We want to sell a folding motorized treadmill for people who run at home but need the room back afterwards. Users go up to 136 kg (300 lb) and will really run on it, so plan for hard footfalls, not only walking. I want at least 9 mph and a powered incline of at least 9%, both changed while running, on a running surface at least 450 mm wide and 1.15 m long. It should be kinder to the knees than a pavement. People also want to see their pulse, and have somewhere for a book and two drinks.

Open, it has to fit a floor space of 2.1 by 1.0 m; folded, it may stand no more than 1.0 m deep. One adult folds it, with no more than 200 N at the hands. It must then stay up by itself and roll away. Keep the whole thing under 95 kg so that two people can deliver it. It runs from an ordinary 120 V, 15 A household outlet through a detachable cord with the standard IEC 60320 C14 inlet. If the runner falls, the belt has to stop without anyone reaching for a button. A service man should be able to uncover the drive with one screwdriver.

We'll make about 50,000 a year. We're a tube and sheet-metal shop with moulding presses. Tube comes in stock sections and sheet in standard gauges up to 6.35 mm, and frames are welded in jigs, so don't count on welded parts lining up to better than a millimetre or so.

---

**What a runner does to it**

A 136 kg user weighs 1,335 N. I take a running footfall as 2.5 times that, 3,340 N. It can land 150 mm off centre, and then the nearer side carries about three quarters, 2,500 N. The belt slides on its platform under that weight. With a friction of 0.2, drag at 9 mph takes 1,335 × 0.2 × 4.0 = 1,070 W, so I choose a 1.5 kW DC motor at 5,500 rpm. I aim for 10 mph and 10% so that 9 and 9 survive tolerances.

**One axis for rolling and folding**

The first choice is where the deck hinges. If the hinge lies 60 mm below the front roller, folding carries the roller 2 × 60 × sin 38° = 74 mm away, and the motor must ride up with the deck. I put the folding axis on the roller's own axis instead. The motor then stays in front, its belt keeps its length, and the user doesn't lift it.

The front axle stands still inside its roller on two 6203 bearings. Bolted to each end is an oil-filled sintered bush on which the deck's ear turns. The ear is 6.35 mm thick on an 8.5 mm journal, which leaves about 1 mm of play each way for the welded frames.

Driving the 45 mm roller directly would need about three times the motor torque, and so a much bigger motor. An eight-ribbed PJ belt runs from a 32 mm to a 96 mm pulley. Its cord runs some 1.2 mm outside both, so belt speed is 5,500/60 × 34.4/98.4 × π × 0.0466 = 4.7 m/s, or 10.5 mph. The motor's bracket swings in slots to tension it.

**Raising the front**

The roller axis is only 168 mm above the floor. A screw jack standing under it would need about 140 mm of stroke and wouldn't fit when closed. So a U-shaped lift frame hinges at the front of the base, with its arms pointing rearward to the roller axis. A screw strut, 198 mm between pins, pushes on it at a lever of 153 mm. A stroke of 68 mm swings the frame 26°, lifts the axis 139 mm and tilts the deck 5.75°, which is 10.1%.

The price is force: 337/153 = 2.2 times the load at the roller. With the user at the very front and some 260 N of the machine's own weight, the strut drives about 3,500 N, so I buy a 4,000 N unit that locks itself up to 8,000 N. The rear feet stay on the floor and slide forward nearly 100 mm as the deck rises, so they are smooth polypropylene with a rounded heel.

A footfall over the roller bends the nearer arm with 2,500 N at 312 mm. A 25 × 50 tube with 2.5 mm walls would reach 2,500 × 312/3,955 = 197 MPa, close to the 235 at which mild steel yields. So the arms have 3 mm walls and are S355: 2,500 × 312/4,469 = 175 MPa, half of its yield.

**The deck**

Two 25 × 50 × 2.5 steel tubes span 1.4 m. A footfall in the middle, three quarters of it on one rail and none of it spread by the platform, gives 0.74 × 3,340 × 1,400/4 ÷ 3,955 mm³ = 219 MPa. Mild steel yields at 235, so the rails are S355. The tapped holes for the isolators' screws weaken the tube to about 3,620 mm³, which makes it 237 MPa there (355/237 = 1.5). A heavier section would add mass at the end that the user lifts.

The platform is 18 mm MDF with a slick phenolic face. Bolted hard along the rails, it would have no give. It is bolted only at its corners and lies on a hollow rubber isolator at each side, so it can flex. Its front bolts sit 23.5 mm inside the rails on welded tabs, 100 mm wide and 6.35 thick. A whole footfall on one tab gives 3,340 × 23.5/672 = 117 MPa; at 4.76 mm it would be 208.

The rear axle slides in two glass-filled nylon brackets. Two long bolts, reached through holes in the foot rails, tension and steer the belt.

**Standing it up**

Deck and fittings come to some 36 kg with their centre about half way back, so the rear lifts with about 180 N. A vertical deck would need the least holding, but the console is in the way. At 76° the foot rails clear it by about 70 mm, and by 80° that is gone.

A hook on the console would load the uprights. I use a telescopic tube between base and deck; a sprung pin drops into it at 76°. Its line passes only 81 mm from the folding axis, so the deck's 61 N·m puts about 750 N on the pin, which takes it in shear. Pushing the deck up a little, to unload the pin, and pulling a knob frees it. After that only hands hold the 36 kg deck, so it needs a damper that slows its fall but not its rise. On the way down the latch shortens by 158 mm. The deck pushes on it with 750 N at first and, at 61/cos 76° = 252 N·m on a lever of 125 mm, with some 2,000 N at the end. A damper for that, and a place for it, have still to be found. Two wheels at the rear of the base hang 4 mm clear of the floor until the machine is tipped onto them.

The deck passes between the uprights and handrails, which sets the width. Each upright is 32 × 100 × 2 tube, bolted outside the base. A 500 N push along one handrail gives about 55 MPa at its rear bolt hole. But each of its two bolts then takes 500 × 1,049/76 = 6,900 N across a 32 mm nylon spacer, whose creep slackens them. This joint must be worked out, with steel sleeves in the spacer if it can slip. Steel channels inside the plastic handrails carry the user's hands. The console has stainless pulse strips, a book rack, two lift-out trays and a magnetic key on a cord. Pulling the key out opens a reed switch on the console's board, which drops the motor's relay; the board's components aren't modelled. The flywheel alone would keep the belt running, so a second relay drops too and its resting contact puts 10 ohms across the motor. At full speed that brakes with 100²/10 = 1,000 W, or 1,000/4.7 = 213 N at the belt, less than the 1,335 × 0.2 = 267 N of drag under the runner. This relay and its resistor are soldered to the controller's board, whose small components aren't modelled either.

**Making it**

- **Frames:** sawn stock tube and stamped plates, MIG-welded in jigs and powder-coated. Lugs and ears are flat blanks; the plates at the strut's upper end fork round their crossbar, which sets their height.
- **Covers:** hood and pan hold mains parts, so they are flame-retardant ABS. Console top, trays and foot rails are HIPS. Walls are mostly 3 mm, with drafted sides.
- **Small mouldings:** nylon, or polypropylene for feet, wheels and caps. The pulley is moulded, then its seat and grooves are turned in one grip so that they run true.
- **Rollers and axles:** sawn and turned. The latch pin is cold-headed.
- **Bought:** motor, strut, belts, bearings, inlet, breaker, relay, display and fasteners.

Assembly starts with the welded base, its pads and wheels. Both endless belts must go on over free ends, so platform and rollers pass through the walking belt first, and the motor belt is looped on. This set drops onto the deck frame, the lift frame is bolted on at the roller axis, then come motor, pan, foot rails and feet. The whole is lowered onto the base and pinned. Latch, hood, uprights and console follow.

**Check against the brief**

The model that follows lacks the deck's damper, a stronger strut, a stronger crossbar in the lift frame, a proven joint at the uprights' feet, power-factor correction and welds sized for repeated footfalls; all six must be worked out before release.

- **136 kg runner:** missed as yet. Under a single footfall the rails stay 1.5 times below yield, and the tabs (235/117) and the lift frame's arms (355/175) 2.0 times. But a stronger steel doesn't make welds last longer under repeated footfalls, so all three must also be sized for those at their welds, with the folding force kept under 200 N, and then tested. The strut has almost no margin: a full footfall right over the front roller gives (3,340 + 260) × 2.2 = 7,900 N against its 8,000 N hold. The strut must be twice as strong, 8,000 N driving and 16,000 N holding, which makes it slower and perhaps too long. Those 7,900 N also bend the lift frame's mild-steel crossbar, with 5,600 × 138/7,790 = 99 MPa forward and about 110 upward, while the nearer arm twists it with 64. Together that is close to its 235, so it must become S355 or heavier. Behind the isolators the platform spans 660 mm: 3,340 × 660/4 ÷ 37,800 = 15 MPa if its whole width shares the footfall, and such MDF is sure of only 20. Its peak stress and life must be calculated, and the board thickened if they fall short.
- **9 mph:** 10.5 at rated motor speed, with console keys to change speed and incline on the run; whether the outlet's current allows 9 under a 136 kg runner is to be tested. **9% incline:** 10.1% with the present strut; whether the stronger one fits the 198 mm between pins is to be checked. A footfall near the front pushes back with up to 7,900 N, far more than the present strut's 4,000 N drive and barely less than the stronger one's 8,000 N, so raising the deck under a runner is to be tested, as is sliding of the feet on carpet.
- **Running surface:** met; ahead of the guards at the rear roller, the belt is 516 mm wide and its platform 1,224 mm long.
- **Kind to the knees:** to be tested.
- **Pulse, book, two drinks:** provided; the pulse reading is to be tested.
- **Open floor space:** met, 1,829 × 906 mm. **Folded depth:** met, about 880 mm.
- **Folding force:** about 180 N, an estimate close to the limit, to be tested. It latches by itself. Safe lowering is missed as long as only hands slow the deck. Rolling is to be tested.
- **Mass:** about 87 kg. The damper, the stronger strut and any heavier sections may add no more than 8; to be checked once they are chosen.
- **15 A outlet:** missed as yet. At its current limit the drive draws an estimated 14.8 A, and the 80 W strut adds 0.7 A, so both together would reach 15.5 A. While the strut runs, the controller therefore holds the drive to 14 A, which makes 14.7 A in all. At 1.5 kW the 14.8 A assumes 0.84 for efficiency times power factor, which is high for a rectified drive, so the current is to be measured. The 14 A are enough for the 1,070 W of 9 mph only if efficiency times power factor is at least 1,070/(14 × 120) = 0.64, which the measurement must show. On an ordinary shared circuit, though, the US code (NEC 210.23) allows a plugged-in appliance only 80%, 12 A. The controller's limits must come down to that; beside the strut the drive then has 11.3 A and needs 0.79, so power-factor correction has to be worked out. The C14 inlet is fitted.
- **Stop on a fall:** provided by the key. Its pull-out force is to be tested, and so are the time in which the brake stops the belt and whether it does so gently enough not to throw a runner.
- **Service:** met. Three screws free the hood, which then slides 8 mm forward and lifts off.
- **50,000 a year:** the processes suit it; not costed.

design.py (build123d, millimetres) builds the pieces and their assembly, and ends with product, the parts list, where each made piece names the folder of its shop programs. Its other words: bodies: what moves as one, the first standing still; joins: how the copies of a body hold; joints: a tree, each at 0 in the pose drawn; loops: pins that close a linkage; couples: gears, screws, belts and cables; followers: pushed along until they touch; springs: their two ends; cables: drawn only; order: each copy with the way it comes from, and how far; show: about six seconds of the product at work; in_place: wound, tied or threaded where it sits; limbs: a latch, tab or flap that bends as part of its piece; carries: the load of its use; yearly: how many are made in a year; spec: the ratings, loads, sizes and flows of such a product. Part 1 of 3:

FILE: design.py
"""Folding motorized treadmill. x runs across it and y toward the motor; y = 0 lies under the folding axis."""
from functools import cache
from math import asin, atan2, cos, degrees, hypot, radians, sin, tan

from build123d import *


CUT = Mode.SUBTRACT
SIDES = (1, -1)  # right, left
WALL, DRAFT = 3, 2  # mouldings
FOIL, THIN, SHEET, STOUT, PLATE, HEAVY = 0.46, 1.9, 3.04, 3.42, 4.76, 6.35  # sheet gauges
CLEAR_M10, PIVOT_M10, CLEAR_M8, CLEAR_M6 = 11, 10.4, 9, 6.6
CLEAR, PILOT, SMALL_CLEAR, SMALL_PILOT, TAPPED = 4.8, 3.3, 3.2, 2.3, 4  # for 4.2 and 2.9 tapping screws, and M4 in the frames
AXIS_Z = 168  # folding axis and front roller; heights on deck and lift frame count from it
BUSH_D, BUSH_JOURNAL, BUSH_COLLAR, BUSH_L, BUSH_BORE, EYE_D = 20, 8.5, 28, 18, 10.2, 20.4  # the four pivots and the eyes that turn on them

# Base and uprights; tubes are width, height, wall
BASE_TUBE, BASE_BAR, STRUT_BAR, UPRIGHT_TUBE = (32, 64, 2), (40, 40, 3), (50, 50, 3), (32, 100, 2)
BASE_X, BASE_Z, BASE_REAR, BASE_FRONT, BASE_MITRE = 354, 44, -410, 374, 15
BASE_IN, BASE_OUT, BASE_LOW = BASE_X - BASE_TUBE[0] / 2, BASE_X + BASE_TUBE[0] / 2, BASE_Z - BASE_TUBE[1] / 2
UPRIGHT_X, UPRIGHT_Y, LEAN, UPRIGHT_BOLTS = 418, 302, 21, (38, -38)
UPRIGHT_GAP = UPRIGHT_X - UPRIGHT_TUBE[0] / 2 - BASE_OUT
REAR_BAR_Y, PADS_Y = 30, (UPRIGHT_Y, -325)
WHEEL_D, WHEEL_W, WHEEL_Y, WHEEL_Z, NOTCH_W, NOTCH_Y, NOTCH_R = 64, 20, -384, 36, 24, -352, 8
HARNESS_D, SPIGOT_D, HARNESS_BORE, HARNESS_X, HARNESS_Y = 20, 24, 15, 240, 287  # the bore passes a 12 x 6 plug
WELD_NUT_D, WELD_NUT_HOLE, WELD_NUT_L = 15.9, 16, 35
CLEVIS_GAP, CLEVIS_W, CLEVIS_REACH, CLEVIS_R, CLEVIS_BOLT_L = 28.6, 30, 55, 12, 35

# Deck
DECK_TUBE, DECK_X, DECK_Z, DECK_REAR, DECK_FRONT = (25, 50, 2.5), 315, -38, -1440, -72
DECK_IN, DECK_OUT = DECK_X - DECK_TUBE[0] / 2, DECK_X + DECK_TUBE[0] / 2
DECK_TOP, DECK_LOW = DECK_Z + DECK_TUBE[1] / 2, DECK_Z - DECK_TUBE[1] / 2
DECK_BAR, DECK_BARS_Y, DECK_BAR_Z = (25, 40, 2), (-200, -1078), -41
ROLLER_D, ROLLER_BORE, ROLLER_Y, AXLE_D, BEARING_D, BEARING_W, RACE_D = 45, 38, -1400, 17, 40, 12, 24.4
FRONT_ROLLER_X, REAR_ROLLER_X, REAR_AXLE_X, SPACER_W, TENSION_X, LEAD_IN = 316, 270.5, 306, 10, 290, 0.5
PULLEY_D, PULLEY_W, PULLEY_X, MAGNET_R, MOTOR_PULLEY_D = 96, 22, -289, 36, 32
RIBS, RIB_PITCH, RIB_ANGLE, RIB_W, RIB_H, GROOVE_DEPTH, BELT_BACK = 8, 2.34, 40, 2, 1.8, 2.05, 1.7  # ISO 9982 profile PJ
AXLE_FIT, BEARING_SEAT, PULLEY_BORE = AXLE_D - 0.01, BEARING_D - 0.02, ROLLER_D - 0.08
AXLE_BAR, AXLE_THREAD, FRONT_SHOULDER, REAR_SHOULDER = 20, 24, *(x - BEARING_W - 0.2 for x in (FRONT_ROLLER_X, REAR_ROLLER_X))
PULLEY_STOP, PULLEY_STOCK = -FRONT_ROLLER_X - PULLEY_X, 0.5
BELT_W, BELT_T = 516, 1.6
FACE_X, FACE_T = 268, 0.5
PLATFORM_X, PLATFORM_REAR, PLATFORM_FRONT, PLATFORM_T, PLATFORM_TOP = 350, -1368, -76, 18, ROLLER_D / 2 - FACE_T
PLATFORM_LOW = PLATFORM_TOP - PLATFORM_T
FRONT_BOLT, REAR_BOLT, SINK_D, WOOD_PILOT = (279, -125), (DECK_X, -1338), 18, 3
TAB, GUIDE, SHELF = (100, 36, 60, 6), (40, 34, 44, 4), (74, 30, DECK_TUBE[1] / 2, 12)  # width, flange, leg, corner radius
GUIDE_X, GUIDE_Y, GUIDE_HOLES = 263, -270, ((10, 22), (-10, 22))
ISOLATOR_Y, ISOLATOR_SCREWS, LOBE = -576, (60, -60), (29.5, 21, 74)  # lobe: offset from the tube, width, length
LOBES_Y, SHELF_Z, SHELF_HOLES = [s * (LOBE[2] / 2 + 1) for s in SIDES], DECK_LOW + SHEET, [(0, 18)]
RAIL_W, RAIL_WALL, RAIL_REAR, RAIL_FRONT, RAIL_TOP, RAIL_CREASE, RAIL_LOW = 90, 3.5, -1452, -69, 42, 3, -22
LIP_W, LIP_FRONT, LIP_TOP, LIP_LOW, WINDOW = 39, -1300, 39, -16, 158
DIMPLE_D, DIMPLE_X, DIMPLE_ROWS = 10, 25, [-96 - 48 * k for k in range(26)]
RAIL_SCREWS_Y, RAIL_SCREW_Z = [DIMPLE_ROWS[k] for k in (2, 10, 18, 25)], RAIL_TOP - 4
HEEL_Y, HEEL_R = -1398, 5
FOOT_SCREWS_Y, BRACKET_SCREW_Y, BRACKET_REAR, BRACKET_FRONT, BRACKET_W = (-1372, -1420), -1420, -1437, -1312, 68
BRACKET_SPINE, AXLE_REARMOST, AXLE_FOREMOST = 8, ROLLER_Y - 26, ROLLER_Y + 20  # half width of the spine, and the ends of the notches beside it

# Lift frame, drive and covers
LIFT_BAR, LIFT_ARM, LIFT_FRONT, ARM_REAR, ARM_OUT = STRUT_BAR, (25, 50, 3), 362, 56, 344.5
ARM_X, ARM_IN, LIFT_Y, LIFT_BACK = ARM_OUT - LIFT_ARM[0] / 2, ARM_OUT - LIFT_ARM[0], LIFT_FRONT - LIFT_BAR[0] / 2, LIFT_FRONT - LIFT_BAR[0]
FRONT_AXLE_X = ARM_OUT - BUSH_L
LIFT_Z, LUG_X = 80, 280  # the incline pivot lies under the crossbar
INCLINE, FOLD = 26, 76  # swing of the lift frame for 10%, and of the deck for storage
MOTOR_X, MOTOR_Y, MOTOR_Z, MOTOR_PAD, MOTOR_BOLTS = -140, 189, 0, 42, (20, -20)  # an 8PJ584 belt is taut in the middle of the slots
CRADLE_W, CRADLE_H, CRADLE_LEG, CRADLE_EYE, CRADLE_PITCH, CRADLE_SWING, CRADLE_SLOT = 90, 104, 48, 30, 72, 8, 12  # motor bracket
ACTUATOR_X, ACTUATOR_Z, HEAD_REACH, FOOT_REACH, STRUT_GAP, STRUT_PIN_L = 50, 16, 87, 30, 30, 40  # the incline motor's pins, from their crossbars
HOOD_X, CHEEK_X, HOOD_R, HOOD_REAR, HOOD_FRONT, HOOD_CREASE, HOOD_LIP = 360, 270, 66, 38, 366, 185, 35
HOOD_GROOVE = (261, 271)
HOOKS_X, HOOK_TOP, HOOK_LOW, HOOD_SLIDE = (250, 0, -250), -8, -16, 8
HOOD_SCREWS_X, HOOD_SCREW_Z, HOOD_SEAT, HOOD_SLOT, PAN_SLOT = (210, 0, -210), 12, 365, -45, 56
PAN_SCREWS = [(s * ARM_X, y) for s in SIDES for y in (130, 270)] + [(-40, LIFT_Y)]
PAN_FLOOR, PARTITIONS_X = WALL + 1.5 - HOOD_R, (ACTUATOR_X - 36, ACTUATOR_X + 106)
VENTS = ((-180, MOTOR_Y, 9, 3), (-45, MOTOR_Y, 9, 3), (324, 200, 4, 2))  # x, y, columns, rows: the motor's inlet and outlet, and beyond the heat sink
INLET_X, BREAKER_X, INLET_Z, INLET, BREAKER = 175, 225, -43, (27.5, 20), (22, 14)  # cut-outs for the IEC 60320 C14 inlet and the breaker
REED_X, REED_SCREW_Y, REED_Z, EARTH_X, LUG_T = -310, 49, -3, 165, 0.8
BOARD_T, CONTROLLER, CONTROLLER_AT = 1.6, (130, 190), (228, 165, -54)
CONTROLLER_HOLES = [(58 * s, 88 * k) for s in SIDES for k in SIDES] + [(-5, 5)]
PLUGS = {"mains": (-18, 88), "motor": (28, -13), "incline": (-24, -8), "harness": (-59, 78), "coil": (-60, 50), "grade": (-60, -38), "reed": (-60, -52)}  # their first pins
HEAT_SINK_X, HEAT_SINK_FACE, HEAT_SINK_L, HEAT_SINK_SCREWS = 58, -7, 160, (72, -72)
HEAT_SINK = [(4, 0), (-4, 0), (-4, 4), (HEAT_SINK_FACE, 4), (HEAT_SINK_FACE, 63), *[p for z in range(63, 13, -10) for p in ((28, z), (28, z - 2.5), (-1, z - 2.5), (-1, z - 10))], (28, 13), (28, 10.5), (4, 10.5)]
BRIDGE_PINS, BRIDGE_HOLE, PIN_ROW = (-12.5, -5, 2.5, 12.5), 1.5, 3
BRIDGE, DIODE, TRANSISTOR = POWER_PARTS = (59.5, 15, 3.6), (-14.5, 16, 1.3), (-43.5, 16, 1.3)  # y, height of the screw, thickness under its head
RELAY_AT, RELAY_HOLES, RELAY_TABS = (286, 283, CONTROLLER_AT[2]), [(21 * s, 0) for s in SIDES], [(8 * s, 7 * k) for k in SIDES for s in SIDES]  # contact, then coil

# Latch
BARREL_D, LATCH_TUBE_D, LATCH_WALL, LATCH_L, LATCH_END, LATCH_PIN_AT = 28, 24, 1.5, 700, 18, 660
PIN_D, PIN_TIP, COLLAR_D, COLLAR_T, PIN_L, PIN_THREAD = 8, 7, 12, 5, 48, 8
SPRING_D, SPRING_WIRE, SPRING_L, SPRING_FREE = 10.4, 0.9, 17, 32
SLEEVE_RIB, SLEEVE_SCREW_AT = 19, -16
BARREL_END, SPRING_SEAT = LATCH_L - LATCH_END - LATCH_PIN_AT, LATCH_TUBE_D / 2 + PIN_TIP + COLLAR_T + SPRING_L

# Console: y runs up its slope, and z square to it from the parting line
SLOPE, SWEEP_R, GRIP_Y, GRIP_Z = 26, 600, -270, 1093  # level handrails run into an arc at GRIP_Y
ARC = SWEEP_R * radians(SLOPE)
GRIP_X, GRIP_W, GRIP_TIP, CONSOLE_REAR, CONSOLE_FRONT, BOW, CROWN, BELLY = 421, 64, -ARC - 200, -122, 172, 27, 33, 18
SEAM_X, PANEL, FILM, FILM_GAP, HAND_HOLE = 308, (270, -8, 146), 0.5, 0.4, (106, 270, -70, -19)
POD_X, POD_REAR, POD_FRONT, POD_TOP, SOCKET_Y, SOCKET_D, KEY_GRIP = 100.5, -106, 5, 49, -85, 31, 14
KEYS = [(x, y, w) for y in (-19, -50) for x, w in ((-69, 37), (0, 75), (69, 37))]  # incline, start and stop, speed
KEY_H, SWITCH_H = 24, 5.2
DISPLAY_X, DISPLAY_REAR, DISPLAY_FRONT, DISPLAY_TILT, LENS = 195, 103, 165, 24, (356, 46, 1)
CONTACT, CONTACT_X, CONTACTS_AT, CONTACT_TAB = (142, 11, 2.5), 187, (-85, -99), (4.8, 8)
TRAY, TRAY_X, TRAY_Y, TRAY_RIM, TRAY_DEPTH, TRAY_WALL = (110, 106), 377, 71, 8, 92, 2
RACK_X, RACK_L, RACK_TILT, RACK_SCREWS_X, RACK_SCREW_Y, TONGUE_X = 306, 155, 3, (250, 125, 0, -125, -250), 142, 265
CONSOLE_SCREWS = [(s * x, at) for s in SIDES for x, at in ((UPRIGHT_X, -440), (UPRIGHT_X, -315), (345, -96), (345, 141), (187, -96), (290, 125), (130, 55))]
BOSS_Z, GRIP_SCREWS_Y, GRIP_RIBS_AT = 16, (-70, -120), (-350, -405)
BACK_RIBS_AT, BACK_RIB_H, BOWED_RIB_Y, BOWED_RIB_R, SADDLE_Y, SPRUE_Y = (-80, -102), 36, 12, 1600, -23, -45
KEY_BOARD, KEY_BOARD_Y, KEY_BOARD_Z = (186, 100), -50, POD_TOP - 11
KEY_BOARD_HOLES = [(s * x, y) for s in SIDES for x, y in ((44, 15.5), (86, -42))]
KEY_PLUGS = {"harness": (36, 0), "display": (-48, 30), "pulse": (-48, 0), "beeper": (-22, 17)}
CHANNEL_W, CHANNEL_H, CHANNEL_R, CHANNEL_KINK, CHANNEL_REAR, CHANNEL_FRONT, CHANNEL_WELLS = 42, 32, 320, 16, 176, 170, (-28, -153)
TOP_X, TOP_Y, TOP_LEDGE, TOP_HOLE, TOP_BOLTS = 22, 80, 36, 28, (66, -66)

# Lanyard clip
CLIP_T, CLIP_EYE, JAW_W, JAW_TOP, JAW_RIVET, JAW_HOLE, JAW_R, JAW_CORNER = 2.5, 20.5, 18, 17, 12, 3.1, 2.8, 1  # rivet and bends
JAW_ROOT, JAW_RISE, JAW_FALL, JAW_MOUTH, JAW_PRELOAD = 9, 60, 13, 45, 6  # a length, then angles
JAW_BENDS = JAW_RISE, -JAW_RISE - JAW_FALL, JAW_FALL + JAW_MOUTH

# Outlines of the stampings: y, z and corner radius about the pivot hole
BASE_LUG = [(-52, -16, 3), (-15, -16, 3), (-15, -48, 3), (-3, -48, 4), (15, -8, 15), (15, 15, 15), (-12, 15, 15), (-52, -5, 4)]
LIFT_LUG = [(-19, 63, 3), (-19, -19, 18), (19, -19, 18), (19, 63, 3)]
LIFT_EAR = [(-19, -19, 18), (116, -19, 4), (116, 19, 4), (-19, 19, 18)]
DECK_EAR = [(22, 22, 21), (-21, 22, 21), (-26, -42, 10), (-64, -42, 5), (-78, -27, 5), (-160, -27, 4), (-160, -55, 4), (-100, -55, 10), (-70, -74, 10), (20, -74, 35)]
MOTOR_PLATE = [(-18, -17, 15), (25, -17, 10), (51, 14, 3), (51, 58, 3), (28, 90, 10), (-22, 90, 10)]
TIE_FRONT = UPRIGHT_Y - REAR_BAR_Y - (BASE_BAR[0] + STRUT_BAR[0]) / 2 - FOOT_REACH
BASE_TIE = [(-FOOT_REACH, -19, 3), (TIE_FRONT, -16, 3), (TIE_FRONT, 16, 3), (-FOOT_REACH, 19, 3)]
FORK = [(HEAD_REACH + y, LIFT_BAR[1] / 2 + z, r) for y, z, r in ((-7, 14, 10), (38, 14, 4), (38, 0.3, 3), (0, 0.3, 5))]  # one of the jaws round the lift crossbar
STRUT_PLATE = [(-16, 16, 15), (-16, -13, 15), *[(y, s * z - ACTUATOR_Z, r) for s in (-1, 1) for y, z, r in FORK[::-s]]]
TOP_PLATE = [(TOP_X, -TOP_Y, 5), (TOP_X, TOP_Y, 5), (-TOP_LEDGE, TOP_Y, 5), (-TOP_LEDGE, 0, 4), (-TOP_X, 0, 3), (-TOP_X, -TOP_Y, 5)]

# Frames of reference
AXIS = Pos(0, 0, AXIS_Z)
SIDEWAYS, ACROSS, DOWN, FORWARD, REARWARD = Plane.YZ.location, Rot(0, 0, -90), Rot(180, 0, 0), Rot(-90, 0, 0), Rot(90, 0, 0)
CONSOLE = Pos(0, GRIP_Y, GRIP_Z + SWEEP_R) * Rot(SLOPE, 0, 0) * Pos(0, 0, -SWEEP_R)
DISPLAY = Pos(0, (DISPLAY_REAR + DISPLAY_FRONT) / 2, CROWN + 16) * Rot(DISPLAY_TILT, 0, 0)
RACK_FACE = Pos(0, CONSOLE_FRONT, CROWN) * Rot(RACK_TILT, 0, 0)
CHANNEL = Pos(0, GRIP_Y, GRIP_Z - BELLY + WALL)
KINK = Pos(0, 0, CHANNEL_R) * Rot(CHANNEL_KINK, 0, 0) * Pos(0, 0, -CHANNEL_R)
UPRIGHT = Pos(0, UPRIGHT_Y, BASE_Z) * Rot(90 + LEAN, 0, 0)
UPRIGHT_FOOT = Plane(CHANNEL * KINK).to_local_coords(UPRIGHT.position)
UPRIGHT_L = (-UPRIGHT_FOOT.Z - PLATE) / cos(radians(LEAN - CHANNEL_KINK))
SEAT = KINK * Pos(0, UPRIGHT_FOOT.Y - UPRIGHT_L * sin(radians(LEAN - CHANNEL_KINK)), 0)  # the top plate, on its grip bracket
GRIPS = [CONSOLE.inverse() * Pos(s * UPRIGHT_X, 0) * CHANNEL for s in SIDES]  # the grip brackets, in the console
CRADLE_PIVOT = AXIS * Pos(MOTOR_X, MOTOR_Y + MOTOR_PAD + CRADLE_EYE, MOTOR_Z - CRADLE_PITCH / 2)
PAN_FACE = Pos(0, HOOD_FRONT, 0) * Rot(-90 - DRAFT, 0, 0) * Pos(0, -INLET_Z, 0)
LATCH_FOOT = Vector(0, REAR_BAR_Y - STRUT_BAR[0] / 2 - CLEVIS_REACH, BASE_Z)
LATCH_HEAD = Vector(0, DECK_BARS_Y[1], AXIS_Z + DECK_BAR_Z - DECK_BAR[0] / 2 - CLEVIS_REACH)
LATCH = Plane(LATCH_FOOT, (1, 0, 0), LATCH_HEAD - LATCH_FOOT).location
LATCH_SPAN = (LATCH_HEAD - LATCH_FOOT).length
LATCH_STROKE = (AXIS.position + (LATCH_HEAD - AXIS.position).rotate(Axis.X, -FOLD) - LATCH_FOOT).length - LATCH_SPAN
PLUNGER = LATCH * Pos(0, 0, LATCH_PIN_AT) * Rot(0, -90, 0) * Pos(0, 0, LATCH_TUBE_D / 2)
ACTUATOR_FOOT = Vector(ACTUATOR_X, REAR_BAR_Y + STRUT_BAR[0] / 2 + FOOT_REACH, BASE_Z)
ACTUATOR_HEAD = Vector(ACTUATOR_X, LIFT_BACK - HEAD_REACH, AXIS_Z + ACTUATOR_Z)
ACTUATOR = Plane(ACTUATOR_HEAD, (1, 0, 0), ACTUATOR_FOOT - ACTUATOR_HEAD).location
ACTUATOR_SPAN = (ACTUATOR_HEAD - ACTUATOR_FOOT).length


# Features that many pieces share

def rod(d, start, end):
    way = Vector(end) - Vector(start)
    return Solid.make_cylinder(d / 2, way.length, Plane(start, z_dir=way))


def cross_hole(d, y=0, z=0):
    return rod(d, (-60, y, z), (60, y, z))


def peg(d, z0, z1, draft=1):
    """A boss or core pin that is d across at z0 and narrows toward z1."""
    high = abs(z1 - z0)
    return Solid.make_cone(d / 2, d / 2 - high * tan(radians(draft)), high, Plane((0, 0, z0), z_dir=(0, 0, z1 - z0)))


def slab(x0, x1, y0, y1, z0, z1, r=0, draft=DRAFT):
    """A block with corners of radius r that narrows from z0 toward z1."""
    with BuildPart() as block:
        with BuildSketch(Plane(((x0 + x1) / 2, (y0 + y1) / 2, z0), (1, 0, 0), (0, 0, z1 - z0))):
            RectangleRounded(x1 - x0, y1 - y0, r) if r else Rectangle(x1 - x0, y1 - y0)
        extrude(amount=abs(z1 - z0), taper=draft)
    return block.part


def outline(corners):
    with BuildSketch() as flat:
        Polygon(*[c[:2] for c in corners], align=None)
        for x, y, r in corners:
            if r:
                fillet(flat.vertices().sort_by_distance((x, y, 0))[0], r)
    return flat.sketch


def stamping(corners, thickness, hole=0):
    with BuildPart() as plate:
        with BuildSketch():
            add(outline(corners))
            if hole:
                Circle(hole / 2, mode=CUT)
        extrude(amount=thickness / 2, both=True)
    return plate.part


def u_section(width, high, t, r):
    half = width / 2
    return outline([(-half, 0, r + t), (half, 0, r + t), (half, high, 0), (half - t, high, 0), (half - t, t, r), (t - half, t, r), (t - half, high, 0), (-half, high, 0)])


def u_bracket(width, length, leg, eye, holes):
    """Its web lies on z = 0, and its legs stand up on both sides of x."""
    with BuildPart() as bracket:
        with BuildSketch(Plane.XZ):
            add(u_section(width, leg, SHEET, SHEET))
        extrude(amount=length / 2, both=True)
        fillet(bracket.edges().filter_by(Axis.X).group_by(Axis.Z)[-1], CLEVIS_R)
        add([cross_hole(PIVOT_M10, y, eye) for y in holes], mode=CUT)
    return bracket.part


def angle_bracket(size, t, d, holes):
    """Its flange lies under z = 0 toward +y, and its leg hangs at y = 0."""
    width, flange, leg, r = size
    with BuildPart() as bracket:
        with BuildSketch(Plane.YZ):
            add(outline([(0, 0, 2 * t), (0, -leg, 0), (t, -leg, 0), (t, -t, t), (flange, -t, 0), (flange, 0, 0)]))
        extrude(amount=width / 2, both=True)
        fillet(bracket.edges().filter_by(Axis.Z).group_by(Axis.Y)[-1] + bracket.edges().filter_by(Axis.Y).group_by(Axis.Z)[0], r)
        with Locations(*holes):
            Hole(d / 2)
    return bracket.part

def box_tube(size, y0, y1):
    width, high, wall = size
    with BuildPart() as tube:
        with BuildSketch(Plane.XZ.offset(-y1)):
            RectangleRounded(width, high, 2 * wall)
            RectangleRounded(width - 2 * wall, high - 2 * wall, wall, mode=CUT)
        extrude(amount=y1 - y0)
    return tube.part


def ring(bore, d, z0, z1):
    with BuildPart() as tube:
        with BuildSketch(Plane.XY.offset(z0)):
            Circle(d / 2)
            if bore:
                Circle(bore / 2, mode=CUT)
        extrude(amount=z1 - z0)
    return tube.part


def turned(*points):
    with BuildPart() as body:
        with BuildSketch(Plane.XZ):
            Polygon(*points, align=None)
        revolve(axis=Axis.Z)
    return body.part


def spoked(d, width, rim, bore, hub, hub_w, spokes):
    """A moulded wheel: crowned rim, hub, a web in the middle and ribs on both faces."""
    with BuildPart() as wheel:
        add(peg(d, 0, width / 2))
        add(peg(d - 2 * rim, width / 2, 1.5), mode=CUT)
        add(peg(hub, 0, hub_w / 2))
        with PolarLocations(0, spokes, 180 / spokes):
            add(slab(hub / 2 - 1.5, d / 2 - 2, -1.1, 1.1, 1, width / 2 - 1, draft=1))
        add([ring(0, bore, 0, 2.8), peg(bore, 2.8, hub_w / 2, -0.6)], mode=CUT)
        mirror(about=Plane.XY)
    return wheel.part


def ribbed(d, depth):
    """The section of a PJ belt on a pulley of diameter d."""
    r, half, tip = d / 2, RIBS * RIB_PITCH / 2, RIB_W / 2 - depth * tan(radians(RIB_ANGLE / 2))
    ribs = [(x, (k + 0.5) * RIB_PITCH - half + z) for k in range(RIBS) for x, z in ((r, -RIB_W / 2), (r - depth, -tip), (r - depth, tip), (r, RIB_W / 2))]
    return [(r, -half), *ribs, (r, half), (r + BELT_BACK, half), (r + BELT_BACK, -half)]

def make_pivot_bush():
    """Its bolt clamps it endwise; the eye turns on the journal, with side play for the welded frames."""
    with BuildPart() as bush:
        add([ring(BUSH_BORE, BUSH_D, 0, BUSH_JOURNAL), ring(BUSH_BORE, BUSH_COLLAR, BUSH_JOURNAL, BUSH_L)])
        fillet(bush.edges().sort_by_distance((0, BUSH_D / 2, BUSH_JOURNAL))[0], 0.5)
    return bush.part


# Base and uprights

def make_base_rail():
    with BuildPart() as rail:
        add(box_tube(BASE_TUBE, BASE_REAR - 20, BASE_FRONT))
        split(bisect_by=Plane(Pos(0, BASE_REAR, 0) * Rot(BASE_MITRE - 90, 0, 0)))
        add(slab(-NOTCH_W / 2, NOTCH_W / 2, BASE_REAR - 20, NOTCH_Y, 0, -BASE_Z, NOTCH_R, 0), mode=CUT)  # for the wheel
        add([cross_hole(PIVOT_M10, WHEEL_Y, WHEEL_Z - BASE_Z), cross_hole(SPIGOT_D, UPRIGHT_Y)], mode=CUT)
        add([cross_hole(WELD_NUT_HOLE, UPRIGHT_Y + y) for y in UPRIGHT_BOLTS], mode=CUT)
        add([rod(PILOT, (0, y, 0), (0, y, -BASE_Z)) for y in PADS_Y], mode=CUT)
    return rail.part


def make_base_crossbar():
    with BuildPart() as bar:
        add(box_tube(BASE_BAR, -BASE_IN, BASE_IN))
        add([rod(d, (0, y, 0), (0, y, 30)) for d, y in ((HARNESS_D, HARNESS_X), (TAPPED, EARTH_X))], mode=CUT)
    return bar.part


def make_strut_crossbar():
    return box_tube(STRUT_BAR, -BASE_IN, BASE_IN)


def make_base_tie():
    """A pair carries the foot of the incline motor between both crossbars."""
    return stamping(BASE_TIE, PLATE, PIVOT_M10)


def make_base_lug():
    return stamping(BASE_LUG, PLATE, PIVOT_M10)


def make_clevis():
    return u_bracket(CLEVIS_GAP + 2 * SHEET, CLEVIS_W, CLEVIS_REACH + CLEVIS_W / 2, CLEVIS_REACH, [0])


def make_base_pad():
    return turned((CLEAR / 2, BASE_LOW), (15, BASE_LOW), (14, 1), (13, 0), (6, 0), (5.5, 6), (CLEAR / 2, 6))


def make_base_endcap():
    x, y, wall = BASE_TUBE[0] / 2, BASE_TUBE[1] / 2, BASE_TUBE[2]
    with BuildPart() as cap:
        add(slab(-x, x, -y, y, 0, 2.5, 2 * wall, 3))
        x, y = x - wall + 0.04, y - wall + 0.04
        add(slab(-x, x, -y, y, 0, -3, wall + 0.5, 0))  # the band that grips
        add(slab(-x, x, -y, y, -3, -12, wall + 0.5))
        add(slab(2 - x, x - 2, 2 - y, y - 2, -12, 0, 1, 1), mode=CUT)
    return cap.part


def make_wheel():
    return spoked(WHEEL_D, WHEEL_W, 3.5, PIVOT_M10, 17.5, BASE_TUBE[0] - 2 * BASE_TUBE[2] - 1, 6)


def make_left_upright_spacer():
    half, high = UPRIGHT_GAP / 2, BASE_TUBE[1] / 2 - 1
    long, skew = UPRIGHT_TUBE[1] / 2 / cos(radians(LEAN)), high * tan(radians(LEAN))
    face = outline([(skew - long, -high, 5), (skew + long, -high, 5), (long - skew, high, 5), (-long - skew, high, 5)])
    with BuildPart() as spacer:
        extrude(face, half, taper=1)
        with BuildSketch(Plane.XY.offset(1.5)):
            add(face)
            offset(amount=-3.5)
        extrude(amount=half, taper=-1, mode=CUT)
        with Locations([(y, 0) for y in UPRIGHT_BOLTS]):
            add(peg(18.5, 0, half))
            add(peg(CLEAR_M10, 0, half, -1), mode=CUT)
        mirror(about=Plane.XY)
    return spacer.part


def make_right_upright_spacer():
    with BuildPart() as spacer:
        add(make_left_upright_spacer())
        for end in (UPRIGHT_GAP / 2 + 4, -UPRIGHT_GAP / 2 - BASE_TUBE[0] - 2):  # spigots line the holes for the harness
            add(peg(SPIGOT_D - 0.4, 0, end, 0.6))
            add(peg(SPIGOT_D - 6, 0, end, -0.6), mode=CUT)
    return spacer.part


def make_left_upright():
    level = Rot(-90 - LEAN, 0, 0)
    with BuildPart() as upright:
        add(box_tube(UPRIGHT_TUBE, -80, UPRIGHT_L + 20))
        split(bisect_by=Plane(level).offset(-BASE_TUBE[1] / 2))
        split(bisect_by=Plane(Pos(0, UPRIGHT_L, 0) * level * Rot(CHANNEL_KINK, 0, 0)), keep=Keep.BOTTOM)
        add([level * cross_hole(CLEAR_M10, y) for y in UPRIGHT_BOLTS], mode=CUT)
    return upright.part


def make_right_upright():
    with BuildPart() as upright:
        add(make_left_upright())
        add(rod(SPIGOT_D, (0, 0, 0), (-30, 0, 0)), mode=CUT)
    return upright.part


def make_bolt_spacer():
    half = UPRIGHT_TUBE[0] / 2 - UPRIGHT_TUBE[2] - 0.1
    return ring(CLEAR_M10, 16, -half, half)


def make_top_plate():
    with BuildPart() as plate:
        with BuildSketch():
            add(outline(TOP_PLATE))
            Circle(TOP_HOLE / 2, mode=CUT)
            with Locations([(0, y) for y in TOP_BOLTS]):
                Circle(CLEAR_M8 / 2, mode=CUT)
        extrude(amount=PLATE / 2, both=True)
    return plate.part


# Lift frame and motor compartment

def make_lift_crossbar():
    """It lies along y, with its front face toward -x."""
    with BuildPart() as bar:
        add(box_tube(LIFT_BAR, -ARM_IN, ARM_IN))
        add([rod(TAPPED, (0, y, HOOD_SCREW_Z), (-30, y, HOOD_SCREW_Z)) for y in HOOD_SCREWS_X], mode=CUT)
        add([rod(TAPPED, (0, y, 0), (0, y, z)) for y, z in ((EARTH_X, 30), (PAN_SCREWS[-1][0], -30))], mode=CUT)
    return bar.part


def make_lift_arm():
    with BuildPart() as arm:
        add(box_tube(LIFT_ARM, ARM_REAR, LIFT_FRONT))
        add([rod(TAPPED, (0, y, 0), (0, y, -30)) for _, y in PAN_SCREWS[:2]], mode=CUT)
    return arm.part


def make_lift_lug():
    return stamping(LIFT_LUG, PLATE, EYE_D)


def make_strut_plate():
    """A pair carries the head of the incline motor; each is welded round three faces of the crossbar."""
    return stamping(STRUT_PLATE, PLATE, PIVOT_M10)


def make_lift_ear():
    return stamping(LIFT_EAR, PLATE, PIVOT_M10)


def make_motor_plate():
    with BuildPart() as plate:
        add(stamping(MOTOR_PLATE, SHEET, PIVOT_M10))
        with BuildSketch(Pos(0, CRADLE_PITCH, 0)):  # the belt is tensioned along this slot
            SlotCenterToCenter(2 * CRADLE_SWING, CRADLE_SLOT)
        extrude(amount=SHEET, both=True, mode=CUT)
    return plate.part


def make_motor_bracket():
    with BuildPart() as bracket:
        add(u_bracket(CRADLE_W, CRADLE_H, CRADLE_LEG, CRADLE_EYE, [s * CRADLE_PITCH / 2 for s in SIDES]))
        with Locations([(x, 0) for x in MOTOR_BOLTS]):
            Hole(CLEAR_M6 / 2)
    return bracket.part


@cache
def cover_body(inset, sloped):
    """Hood or upturned pan: two cheeks, whose noses are round about the folding axis, and the bay between them."""
    top, front = HOOD_R - inset, HOOD_FRONT - inset
    with BuildPart() as cheek:
        add(slab(CHEEK_X + inset, HOOD_X - inset, inset - HOOD_R, front - 1, 0, top))
        fillet(cheek.edges().group_by(Axis.Z)[-1].sort_by(Axis.Y)[0], top - 2)
        fillet([e for e in cheek.edges() if e.center().Z > 0.1 and (e.bounding_box().size.X < 10 or e.center().Y > HOOD_CREASE)], 6 - inset)
    with BuildPart() as body:
        add(slab(inset + 10 - HOOD_X, HOOD_X - 10 - inset, HOOD_REAR + inset, front, 0, top - 1.5))
        if sloped:
            pitch = degrees(atan2(HOOD_R - 1.5 - HOOD_LIP, HOOD_CREASE - HOOD_REAR))
            split(bisect_by=Plane(Pos(0, HOOD_REAR, HOOD_LIP) * Rot(pitch, 0, 0)).offset(-inset), keep=Keep.BOTTOM)
            fillet(body.edges().sort_by_distance((0, HOOD_CREASE, top))[0], 60 - inset)
        fillet([body.edges().sort_by_distance(p)[0] for p in ((0, front, top), (0, HOOD_REAR, top - 15))], 7 - inset)
        add([cheek.part, cheek.part.mirror(Plane.YZ)])
    return body.part


def cover_openings(slot_end):
    """The arch over the front roller, and the slots in which the deck's ears swing."""
    slots = [Pos(s * (DECK_OUT + HEAVY / 2), 0, 0) * slab(-5.5, 5.5, -HOOD_R - 10, slot_end, -1, HOOD_R + 1, 3, 1) for s in SIDES]
    with BuildPart() as arch:
        with BuildSketch(Plane.YZ), Locations((-2.5, -1)):
            SlotCenterToCenter(5, ROLLER_D + 10)
        extrude(amount=CHEEK_X + 10, both=True)
    return [arch.part, *slots]


def partitions(sloped):
    """They part the incline motor's open bay from the drive and the live parts; wires pass between hood and pan."""
    with BuildPart() as walls:
        add([slab(x - 0.6, x + 0.6, 0, HOOD_FRONT + 10, 4, HOOD_R, 0, -0.55) for x in PARTITIONS_X])
        add(slab(-HOOD_X, HOOD_X, LIFT_BACK - 2 - HOOD_SLIDE * sloped, HOOD_FRONT + 20, 0, LIFT_BAR[1] / 2 + 1.5), mode=CUT)
        if sloped:  # the fan blows through these slots
            with Locations((0, MOTOR_Y)), GridLocations(1, 16, 1, 7):
                add(slab(-HOOD_X, HOOD_X, -3.5, 3.5, 0, 44, 0, 1), mode=CUT)
        add(cover_body(1, sloped), mode=Mode.INTERSECT)
    return walls.part


def hood_holes():
    return [Pos(x, HOOD_SEAT, HOOD_SCREW_Z) * FORWARD * turned((0, -4), (CLEAR / 2, -4), (CLEAR / 2, 0), (5, 0), (5, 60), (0, 60)) for x in HOOD_SCREWS_X]


def hook_throat():
    return slab(5 - CHEEK_X, CHEEK_X - 5, -2 * HOOD_R, HOOD_REAR + WALL + 1, 0, HOOK_TOP - 0.3, 0, 0)


def hood_hooks():
    """Their toes slide rearward into the pan's rear wall, and the screws in front keep them there."""
    with BuildPart() as hooks:
        add([slab(x - 1.4, x + 1.4, HOOD_REAR + WALL + 1 - HOOD_SLIDE, HOOD_REAR + 16, HOOD_LIP + WALL, HOOK_LOW, 0, 0.55) for x in HOOKS_X])
        add(slab(-HOOD_X, HOOD_X, 0, HOOD_CREASE, 0, HOOD_R, 0, 0) - cover_body(1, True), mode=CUT)
        add(hook_throat(), mode=CUT)
    return hooks.part


def rim_tongues(gap):
    """A tongue under each side of the hood's rim, or with a gap its rebate in the pan"""
    tongue = slab(HOOD_X - WALL - 3 * gap, HOOD_X - 1.7 + gap, -40 - 5 * gap, 340 + 1.25 * HOOD_SLIDE * bool(gap), 0, -2.5 - gap)
    return [tongue, tongue.mirror(Plane.YZ)]


def make_hood():
    groove = slab(*HOOD_GROOVE, HOOD_CREASE - 30, HOOD_FRONT + 5, HOOD_R - 1.5, HOOD_R - 2.5, 0, 20)
    with BuildPart() as hood:
        add(cover_body(0, True))
        add(cover_body(WALL, True), mode=CUT)
        add([partitions(True), hood_hooks(), *rim_tongues(0)])
        add(cover_openings(HOOD_SLOT) + hood_holes() + [groove, groove.mirror(Plane.YZ)], mode=CUT)
        with Locations((0, 269, HOOD_R - 1.5)), GridLocations(56, 33, 9, 5):
            add(peg(DIMPLE_D, 0, -1, 20), mode=CUT)
    return hood.part


def hook_windows():
    return [slab(x - 3, x + 3, -2 * HOOD_R, HOOD_REAR + 2 * WALL, HOOK_TOP, HOOK_LOW - 1.5, 0, 0) for x in HOOKS_X]


def pan_windows():
    return [Pos(x, HOOD_FRONT, PAN_FACE.position.Z) * FORWARD * slab(-w / 2, w / 2, -h / 2 - 0.1, h / 2, -2 * WALL, 60, 1, 0) for x, (w, h) in ((INLET_X, INLET), (BREAKER_X, BREAKER))]


def pan_wells(wall):
    """Hollow posts that reach up to the lift frame, and one for the reed switch."""
    wells = [Pos(x, y) * peg(10 + 2 * wall, -LIFT_ARM[1] / 2 - 2.5 + wall, wall / 2 - HOOD_R + 1 * bool(wall), -1) for x, y in PAN_SCREWS]
    return wells + [Pos(REED_X, REED_SCREW_Y) * peg(6 + 2 * wall, REED_Z - 10.5 + wall, wall / 2 - HOOD_R, -1)]


def make_belly_pan():
    with BuildPart() as pan:
        add(cover_body(0, False))
        add(cover_body(WALL, False), mode=CUT)
        add(partitions(False))
        add(cover_openings(PAN_SLOT), mode=CUT)
        mirror(about=Plane.XY, mode=Mode.REPLACE)
        add(pan_wells(2.5))
        add(pan_wells(0), mode=CUT)
        with Locations(*PAN_SCREWS):
            Hole(CLEAR / 2)
        with Locations((REED_X, REED_SCREW_Y, REED_Z)):
            add(peg(7, -8, 0))
            add(ring(0, SMALL_PILOT, -8, 0), mode=CUT)
        with Locations([(at[0] + x, at[1] + y) for at, holes in ((CONTROLLER_AT, CONTROLLER_HOLES), (RELAY_AT, RELAY_HOLES)) for x, y in holes]):
            add(peg(7, PAN_FLOOR - 2, CONTROLLER_AT[2]))
            add(ring(0, SMALL_PILOT, PAN_FLOOR - 1, CONTROLLER_AT[2]), mode=CUT)
        with BuildSketch(Plane.XY.offset(PAN_FLOOR + 1)):
            for x, y, columns, rows in VENTS:
                with Locations((x, y)), GridLocations(12, 58, columns, rows):
                    SlotOverall(50, 4, rotation=90)
            with Locations((ACTUATOR_X, 141)):
                RectangleRounded(31, 144, 2)
            with Locations([(s * (LUG_X + BUSH_JOURNAL / 2), LIFT_Y) for s in SIDES]):
                RectangleRounded(8, 42, 2)
            with Locations((HARNESS_X, HARNESS_Y)):
                Circle(HARNESS_D / 2)
        extrude(amount=-10, mode=CUT)
        add(pan_windows() + hook_windows() + rim_tongues(0.3), mode=CUT)
    return pan.part


def make_heat_sink():
    with BuildPart() as sink:
        with BuildSketch(Plane.XZ):
            Polygon(*HEAT_SINK, align=None)
        extrude(amount=HEAT_SINK_L / 2, both=True)
        add([rod(3, (0, y, 0), (0, y, 9.5)) for y in HEAT_SINK_SCREWS], mode=CUT)
        add([cross_hole(3, y, z) for y, z, _ in POWER_PARTS], mode=CUT)
    return sink.part


def bare_board(size, holes):
    with BuildPart() as board:
        with BuildSketch():
            Rectangle(*size)
            with Locations(*holes):
                Circle(SMALL_CLEAR / 2, mode=CUT)
        extrude(amount=BOARD_T)
    return board.part


def make_controller():
    with BuildPart() as board:
        add(bare_board(CONTROLLER, CONTROLLER_HOLES + [(HEAT_SINK_X, y) for y in HEAT_SINK_SCREWS]))
        with Locations([(HEAT_SINK_X + HEAT_SINK_FACE - PIN_ROW, BRIDGE[0] + y) for y in BRIDGE_PINS]):
            Hole(BRIDGE_HOLE / 2)
    return board.part


# Deck

def make_deck_rail():
    with BuildPart() as rail:
        add(box_tube(DECK_TUBE, DECK_REAR, DECK_FRONT))
        add(rod(CLEAR_M8, (0, REAR_BOLT[1], -30), (0, REAR_BOLT[1], 30)), mode=CUT)
        add([rod(TAPPED, (0, y, 0), (0, y, 30)) for y in [BRACKET_SCREW_Y] + [ISOLATOR_Y + y for y in ISOLATOR_SCREWS]], mode=CUT)
        add([rod(TAPPED, (0, y, 0), (0, y, -30)) for y in FOOT_SCREWS_Y], mode=CUT)
    return rail.part


def make_deck_crossbar():
    return box_tube(DECK_BAR, -DECK_IN, DECK_IN)


def make_deck_ear():
    return stamping(DECK_EAR, HEAVY, EYE_D)


def make_isolator_plate():
    """It is welded along the top of its leg only, on the deck rail's neutral axis."""
    return angle_bracket(SHELF, SHEET, CLEAR, SHELF_HOLES)


def make_platform_tab():
    return angle_bracket(TAB, HEAVY, CLEAR_M8, [(0, DECK_IN - FRONT_BOLT[0])])


def make_belt_guide():
    return angle_bracket(GUIDE, THIN, CLEAR, GUIDE_HOLES)


def make_platform():
    with BuildPart() as board:
        add(slab(-PLATFORM_X, PLATFORM_X, PLATFORM_REAR, PLATFORM_FRONT, 0, -PLATFORM_T, 0, 0))
        with Locations([(s * x, y) for s in SIDES for x, y in (FRONT_BOLT, REAR_BOLT)]):
            CounterSinkHole(CLEAR_M8 / 2, SINK_D / 2, counter_sink_angle=90)
        with Locations(*platform_pilots()):
            Hole(WOOD_PILOT / 2)
    return board.part

def make_platform_face():
    """The hard, slick facing on which the belt's lubricated back slides."""
    return slab(-FACE_X, FACE_X, PLATFORM_REAR, PLATFORM_FRONT, -FACE_T / 2, FACE_T / 2, 0, 0)


def platform_pilots():
    return [(s * DECK_X, y) for s in SIDES for y in RAIL_SCREWS_Y] + [(s * (GUIDE_X + x), GUIDE_Y + y) for s in SIDES for y, x in GUIDE_HOLES]


def isolator_cells():
    lobes = [Pos(LOBE[0], y + k * 16.5) * slab(-6, 6, -14, 14, PLATFORM_LOW, SHELF_Z + 5, 5, 1) for y in LOBES_Y for k in SIDES]
    return lobes + [Pos(0, y) * slab(-7, 7, -8, 8, PLATFORM_LOW, DECK_TOP + 4, 5, 1) for y in (*ISOLATOR_SCREWS, 40, 20, 0, -20, -40)]


def make_isolator():
    """A bridge that lies on the deck rail, and two hollow lobes that stand on the plates beside it."""
    x, width, length = LOBE
    with BuildPart() as isolator:
        add(slab(-12, x - 4, 1 - length, length - 1, PLATFORM_LOW, DECK_TOP, 8, 1))
        with Locations([(x, y) for y in LOBES_Y]):
            add(slab(-width / 2, width / 2, -length / 2, length / 2, PLATFORM_LOW, SHELF_Z, 10, 0.5))
        add(isolator_cells(), mode=CUT)
        with Locations([(0, y) for y in ISOLATOR_SCREWS]):
            Hole(CLEAR / 2)
    return isolator.part

def roller(half):
    with BuildPart() as tube:
        Cylinder(ROLLER_D / 2, 2 * half)
        chamfer(tube.edges().filter_by(GeomType.CIRCLE), LEAD_IN)
        Hole(ROLLER_BORE / 2)
        with Locations([(0, 0, s * (half - BEARING_W / 2)) for s in SIDES]):
            Cylinder(BEARING_SEAT / 2, BEARING_W, mode=CUT)  # seats for 6203 bearings
    return tube.part


def make_front_roller():
    return roller(FRONT_ROLLER_X)


def make_rear_roller():
    return roller(REAR_ROLLER_X)


def stepped_axle(half, shoulder):
    """The bearings slip over its short journals (g6), up to the shoulders."""
    with BuildPart() as axle:
        Cylinder(AXLE_FIT / 2, 2 * half)
        chamfer(axle.edges().filter_by(GeomType.CIRCLE), LEAD_IN)
        Cylinder(AXLE_BAR / 2, 2 * shoulder)
    return axle.part


def make_front_axle():
    """It drops between the deck's ears with its roller; the pivot bushes are bolted to its ends."""
    with BuildPart() as axle:
        add(stepped_axle(FRONT_AXLE_X, FRONT_SHOULDER))
        add([rod(10, (0, 0, s * FRONT_AXLE_X), (0, 0, s * (FRONT_AXLE_X - AXLE_THREAD))) for s in SIDES], mode=CUT)
    return axle.part


def make_rear_axle():
    with BuildPart() as axle:
        add(stepped_axle(REAR_AXLE_X, REAR_SHOULDER))
        add([cross_hole(6, 0, s * TENSION_X) for s in SIDES], mode=CUT)
    return axle.part


def make_axle_spacer():
    with BuildPart() as spacer:
        add(peg(RACE_D - 0.4, 0, SPACER_W))
        add(peg(AXLE_D + 0.2, 0, SPACER_W, -0.5), mode=CUT)
    return spacer.part


def pulley_core():
    return peg(PULLEY_BORE - PULLEY_STOCK, PULLEY_W / 2, PULLEY_STOP, 0.6)


def moulded_pulley():
    """A lip in its long hub stops against the end of the roller."""
    hub = ROLLER_D + 7
    with BuildPart() as pulley:
        add([spoked(PULLEY_D + 2 * PULLEY_STOCK, PULLEY_W, 4.2, BEARING_D, hub, PULLEY_W, 8), peg(hub, 0, PULLEY_STOP - 2.5)])
        add(pulley_core(), mode=CUT)
        Hole(BEARING_D / 2)
        with Locations((MAGNET_R, 0, -PULLEY_W / 2)):
            add(peg(10.5, PULLEY_W / 2, 0))
            add([ring(0, 6, 0, 3), peg(4.5, 3, PULLEY_W / 2 - 1.5)], mode=CUT)  # seat for a 6 x 3 magnet
    return pulley.part


def make_pulley():
    r, face = PULLEY_BORE / 2, PULLEY_W / 2
    with BuildPart() as pulley:
        add(moulded_pulley())
        add(turned((0, PULLEY_STOP), (r, PULLEY_STOP), (r, face - 4 * LEAD_IN), (r + LEAD_IN, face), (0, face)), mode=CUT)
        add(ring(PULLEY_D, 2 * PULLEY_D, -face, face), mode=CUT)
        add(turned(*ribbed(PULLEY_D, GROOVE_DEPTH)), mode=CUT)
    return pulley.part


def make_roller_bracket():
    """The axle slides in its notches, the tension bolt bears on its boxed rear wall, which a spine props, and the platform lies on its front half."""
    half, step, top = BRACKET_W / 2, PLATFORM_REAR - 3, 14
    with BuildPart() as bracket:
        add(slab(-half, half, BRACKET_REAR - 1, BRACKET_FRONT, DECK_TOP, top, 4, 0.6))
        add(slab(-50, 50, step, BRACKET_FRONT + 10, top, PLATFORM_LOW), mode=CUT)
        for y0, y1 in ((BRACKET_REAR + 2.8, AXLE_REARMOST - 2.4), (AXLE_REARMOST, step + 1), (step + 3, REAR_BOLT[1] - 7.5), (REAR_BOLT[1] - 5.5, REAR_BOLT[1] + 5.5),
                       (REAR_BOLT[1] + 7.5, BRACKET_FRONT - 3)):
            with GridLocations((DECK_X - TENSION_X) / 2, 1, 5, 1):
                add(slab(-5.3, 5.3, y0, y1, top, DECK_TOP + WALL, 1, 0.6), mode=CUT)
        notch = slab(BRACKET_SPINE, 50, AXLE_REARMOST, AXLE_FOREMOST, top, -AXLE_D / 2, 0, 0.6)
        add([notch, notch.mirror(Plane.YZ)], mode=CUT)
        add([rod(d, (0, y, DECK_TOP), (0, y, 0)) for d, y in ((CLEAR, BRACKET_SCREW_Y), (CLEAR_M8, REAR_BOLT[1]))], mode=CUT)
        add(bracket_holes(), mode=CUT)
    return bracket.part


def bracket_holes():
    pin = turned((0, -13), (CLEAR_M6 / 2, -13), (CLEAR_M6 / 2, 0), (7, 0), (7, 60), (0, 60))
    return [Pos(s * (DECK_X - TENSION_X), BRACKET_REAR, 0) * REARWARD * pin for s in SIDES]


def foot_body(inset):
    """Rows of height, half width, rear and front."""
    rows = ((inset, 35, HEEL_Y, -1310), (116, 41.5, RAIL_REAR + 3, -1305), (AXIS_Z + RAIL_LOW - 0.5, 42.5, RAIL_REAR + 2, -1304))
    with BuildPart() as body:
        for z, half, rear, front in rows:
            with BuildSketch(Pos(0, (rear + front) / 2, z)):
                RectangleRounded(2 * (half - inset), front - rear - 2 * inset, 7 - inset)
        loft(ruled=True)
        fillet(body.edges().group_by(Axis.Z)[0], HEEL_R - inset)
    return body.part


def foot_wells(wall):
    """They carry the deck rail and let the screws in; the rear one breaks out as an arch."""
    top = AXIS_Z + DECK_LOW - WALL + wall
    r = 18 + wall
    arch = Plane((0, FOOT_SCREWS_Y[1], -1)) * outline([(-r - 2, -r - 2, r + 1), (r + 2, -r - 2, r + 1), (r + 2, r + 6, 4 + wall), (-r - 2, r + 6, 4 + wall)])
    return [Pos(0, FOOT_SCREWS_Y[0]) * peg(14 + 2 * wall, top, -1, -1), Solid.extrude_taper(arch.face(), (0, 0, top + 1), 1)]


def foot_notch():
    return slab(-14.5, 14.5, -1320, -1290, AXIS_Z, AXIS_Z + DECK_LOW, 0, 1.5)


def make_rear_foot():
    with BuildPart() as foot:
        add(foot_body(0))
        add(foot_body(WALL) - foot_wells(WALL), mode=CUT)
        add(foot_wells(0) + [foot_notch()], mode=CUT)
        with Locations([(0, y) for y in FOOT_SCREWS_Y]):
            Hole(CLEAR / 2)
    return foot.part


def rail_body(inset):
    half = RAIL_W / 2 - inset
    with BuildPart() as body:
        add(slab(1 - half, half - 1, RAIL_REAR + inset + 1, RAIL_FRONT - inset - 1, RAIL_CREASE, RAIL_TOP - inset, 7.5 - inset, 1.5))
        fillet(body.edges().group_by(Axis.Z)[-1], 5.5 - inset)
        add(slab(-half, half, RAIL_REAR + inset, RAIL_FRONT - inset, RAIL_LOW, RAIL_CREASE, 8.5 - inset, 1))
    return body.part


def rail_lip(inset):
    """It guards the nip of the rear roller."""
    with BuildPart() as lip:
        add(slab(-RAIL_W / 2 - LIP_W - inset, 9 - RAIL_W / 2 + inset, RAIL_REAR + 2 + inset, LIP_FRONT + inset, LIP_LOW - 2 * inset, LIP_TOP - inset, 0, 1))
        fillet(lip.edges().group_by(Axis.Z)[-1].sort_by(Axis.Y)[0], 9 - inset)
    return lip.part


def rail_reliefs():
    """Where platform and roller pass under the inner and front walls, and the window over the isolator."""
    inner = slab(-RAIL_W, 0, RAIL_REAR + 10, 0, RAIL_LOW - 1, PLATFORM_TOP)
    front = slab(-RAIL_W, RAIL_W / 2 - 9, RAIL_FRONT - 20, 0, RAIL_LOW - 1, PLATFORM_TOP)
    return [inner, front, slab(0, RAIL_W, ISOLATOR_Y - WINDOW / 2, ISOLATOR_Y + WINDOW / 2, RAIL_LOW - 1, RAIL_CREASE - 3)]


def rail_keyhole():
    return Pos(TENSION_X - DECK_X, RAIL_REAR, 0) * REARWARD * peg(15, -6, 60, -1)


@cache
def make_right_foot_rail():
    under = RAIL_TOP - RAIL_WALL
    badge = [(DIMPLE_X, y) for y in DIMPLE_ROWS if abs(y - ISOLATOR_Y) < WINDOW / 2]
    screws = [(0, y) for y in RAIL_SCREWS_Y]
    with BuildPart() as rail:
        add([rail_body(0), rail_lip(0)])
        add([rail_body(RAIL_WALL), rail_lip(RAIL_WALL), *rail_reliefs(), rail_keyhole()], mode=CUT)
        with GridLocations(DIMPLE_X, 1, 2, 1):  # ribs stand on the platform
            add(slab(-1.1, 1.1, PLATFORM_REAR + 5, PLATFORM_FRONT - 5, under, PLATFORM_TOP, 0, 1))
        with Locations((-DIMPLE_X / 2, ROLLER_Y - 3)):  # holds the rear axle down
            add(slab(-1.2, 1.2, -18, 18, under, AXLE_D / 2 + 0.3, 0, 0.75))
        with Locations(*screws):
            add(peg(12, under, RAIL_SCREW_Z - 4))
            add(peg(9.5, under, PLATFORM_TOP))
            add(turned((0, PLATFORM_TOP), (2.45, PLATFORM_TOP), (2.25, RAIL_SCREW_Z - 1.75), (4.2, RAIL_SCREW_Z + 0.2), (4.6, RAIL_TOP), (0, RAIL_TOP)), mode=CUT)
        with Locations([(x, y, RAIL_TOP) for x in (-DIMPLE_X, 0, DIMPLE_X) for y in DIMPLE_ROWS if (x, y) not in badge + screws]):
            add(peg(DIMPLE_D, 0, -1, 20), mode=CUT)
        with BuildSketch(Pos(DIMPLE_X - 3, ISOLATOR_Y, RAIL_TOP)):
            SlotOverall(168, 27, rotation=90)
        extrude(amount=-1, mode=CUT)
    return rail.part


def make_left_foot_rail():
    return make_right_foot_rail().mirror(Plane.YZ)


# Latch

def make_latch_barrel():
    with BuildPart() as barrel:
        add(ring(BARREL_D - 2 * LATCH_WALL, BARREL_D, -LATCH_END, LATCH_L - LATCH_END))
        add([cross_hole(PIVOT_M10), cross_hole(COLLAR_D + 0.8, 0, LATCH_PIN_AT)], mode=CUT)
        with Locations((0, 0, LATCH_PIN_AT + SLEEVE_SCREW_AT)):
            add(rod(SMALL_PILOT, (0, 0, 0), (20, 0, 0)), mode=CUT)
    return barrel.part


def make_latch_tube():
    with BuildPart() as tube:
        add(ring(LATCH_TUBE_D - 2 * LATCH_WALL, LATCH_TUBE_D, LATCH_END - LATCH_L, LATCH_END))
        add(cross_hole(PIVOT_M10), mode=CUT)
        with Locations((0, 0, LATCH_PIN_AT - LATCH_SPAN - LATCH_STROKE)):
            add(rod(PIN_D + 0.6, (0, 0, 0), (-20, 0, 0)), mode=CUT)
    return tube.part


def make_latch_endcap():
    r = BARREL_D / 2 - LATCH_WALL + 0.04
    return turned((0, -2), (BARREL_D / 2 - 0.5, -2), (BARREL_D / 2, 0), (r, 0), (r, 3), (r - 0.3, 9), (r - 1.8, 9), (r - 2, 0), (0, 0))


def sleeve_bores():
    """The seat on the barrel with the guide for the tube, and across them the spring's chamber and the screw's hole."""
    r, guide, seat, end = BARREL_D / 2 - 0.04, LATCH_TUBE_D / 2 + 0.3, SPRING_SEAT, BARREL_END
    chamber = turned((0, -80), (7.2, -80), (7.2, -20), (6.4, seat), (3.25, seat), (3.25, seat + WALL), (0, seat + WALL))
    return [turned((0, -25), (r + 0.7, -25), (r, end - 3), (r, end), (guide + 0.1, end), (guide, end + WALL), (0, end + WALL)), Rot(0, -90, 0) * chamber,
            rod(SMALL_CLEAR, (10, 0, SLEEVE_SCREW_AT), (80, 0, SLEEVE_SCREW_AT))]
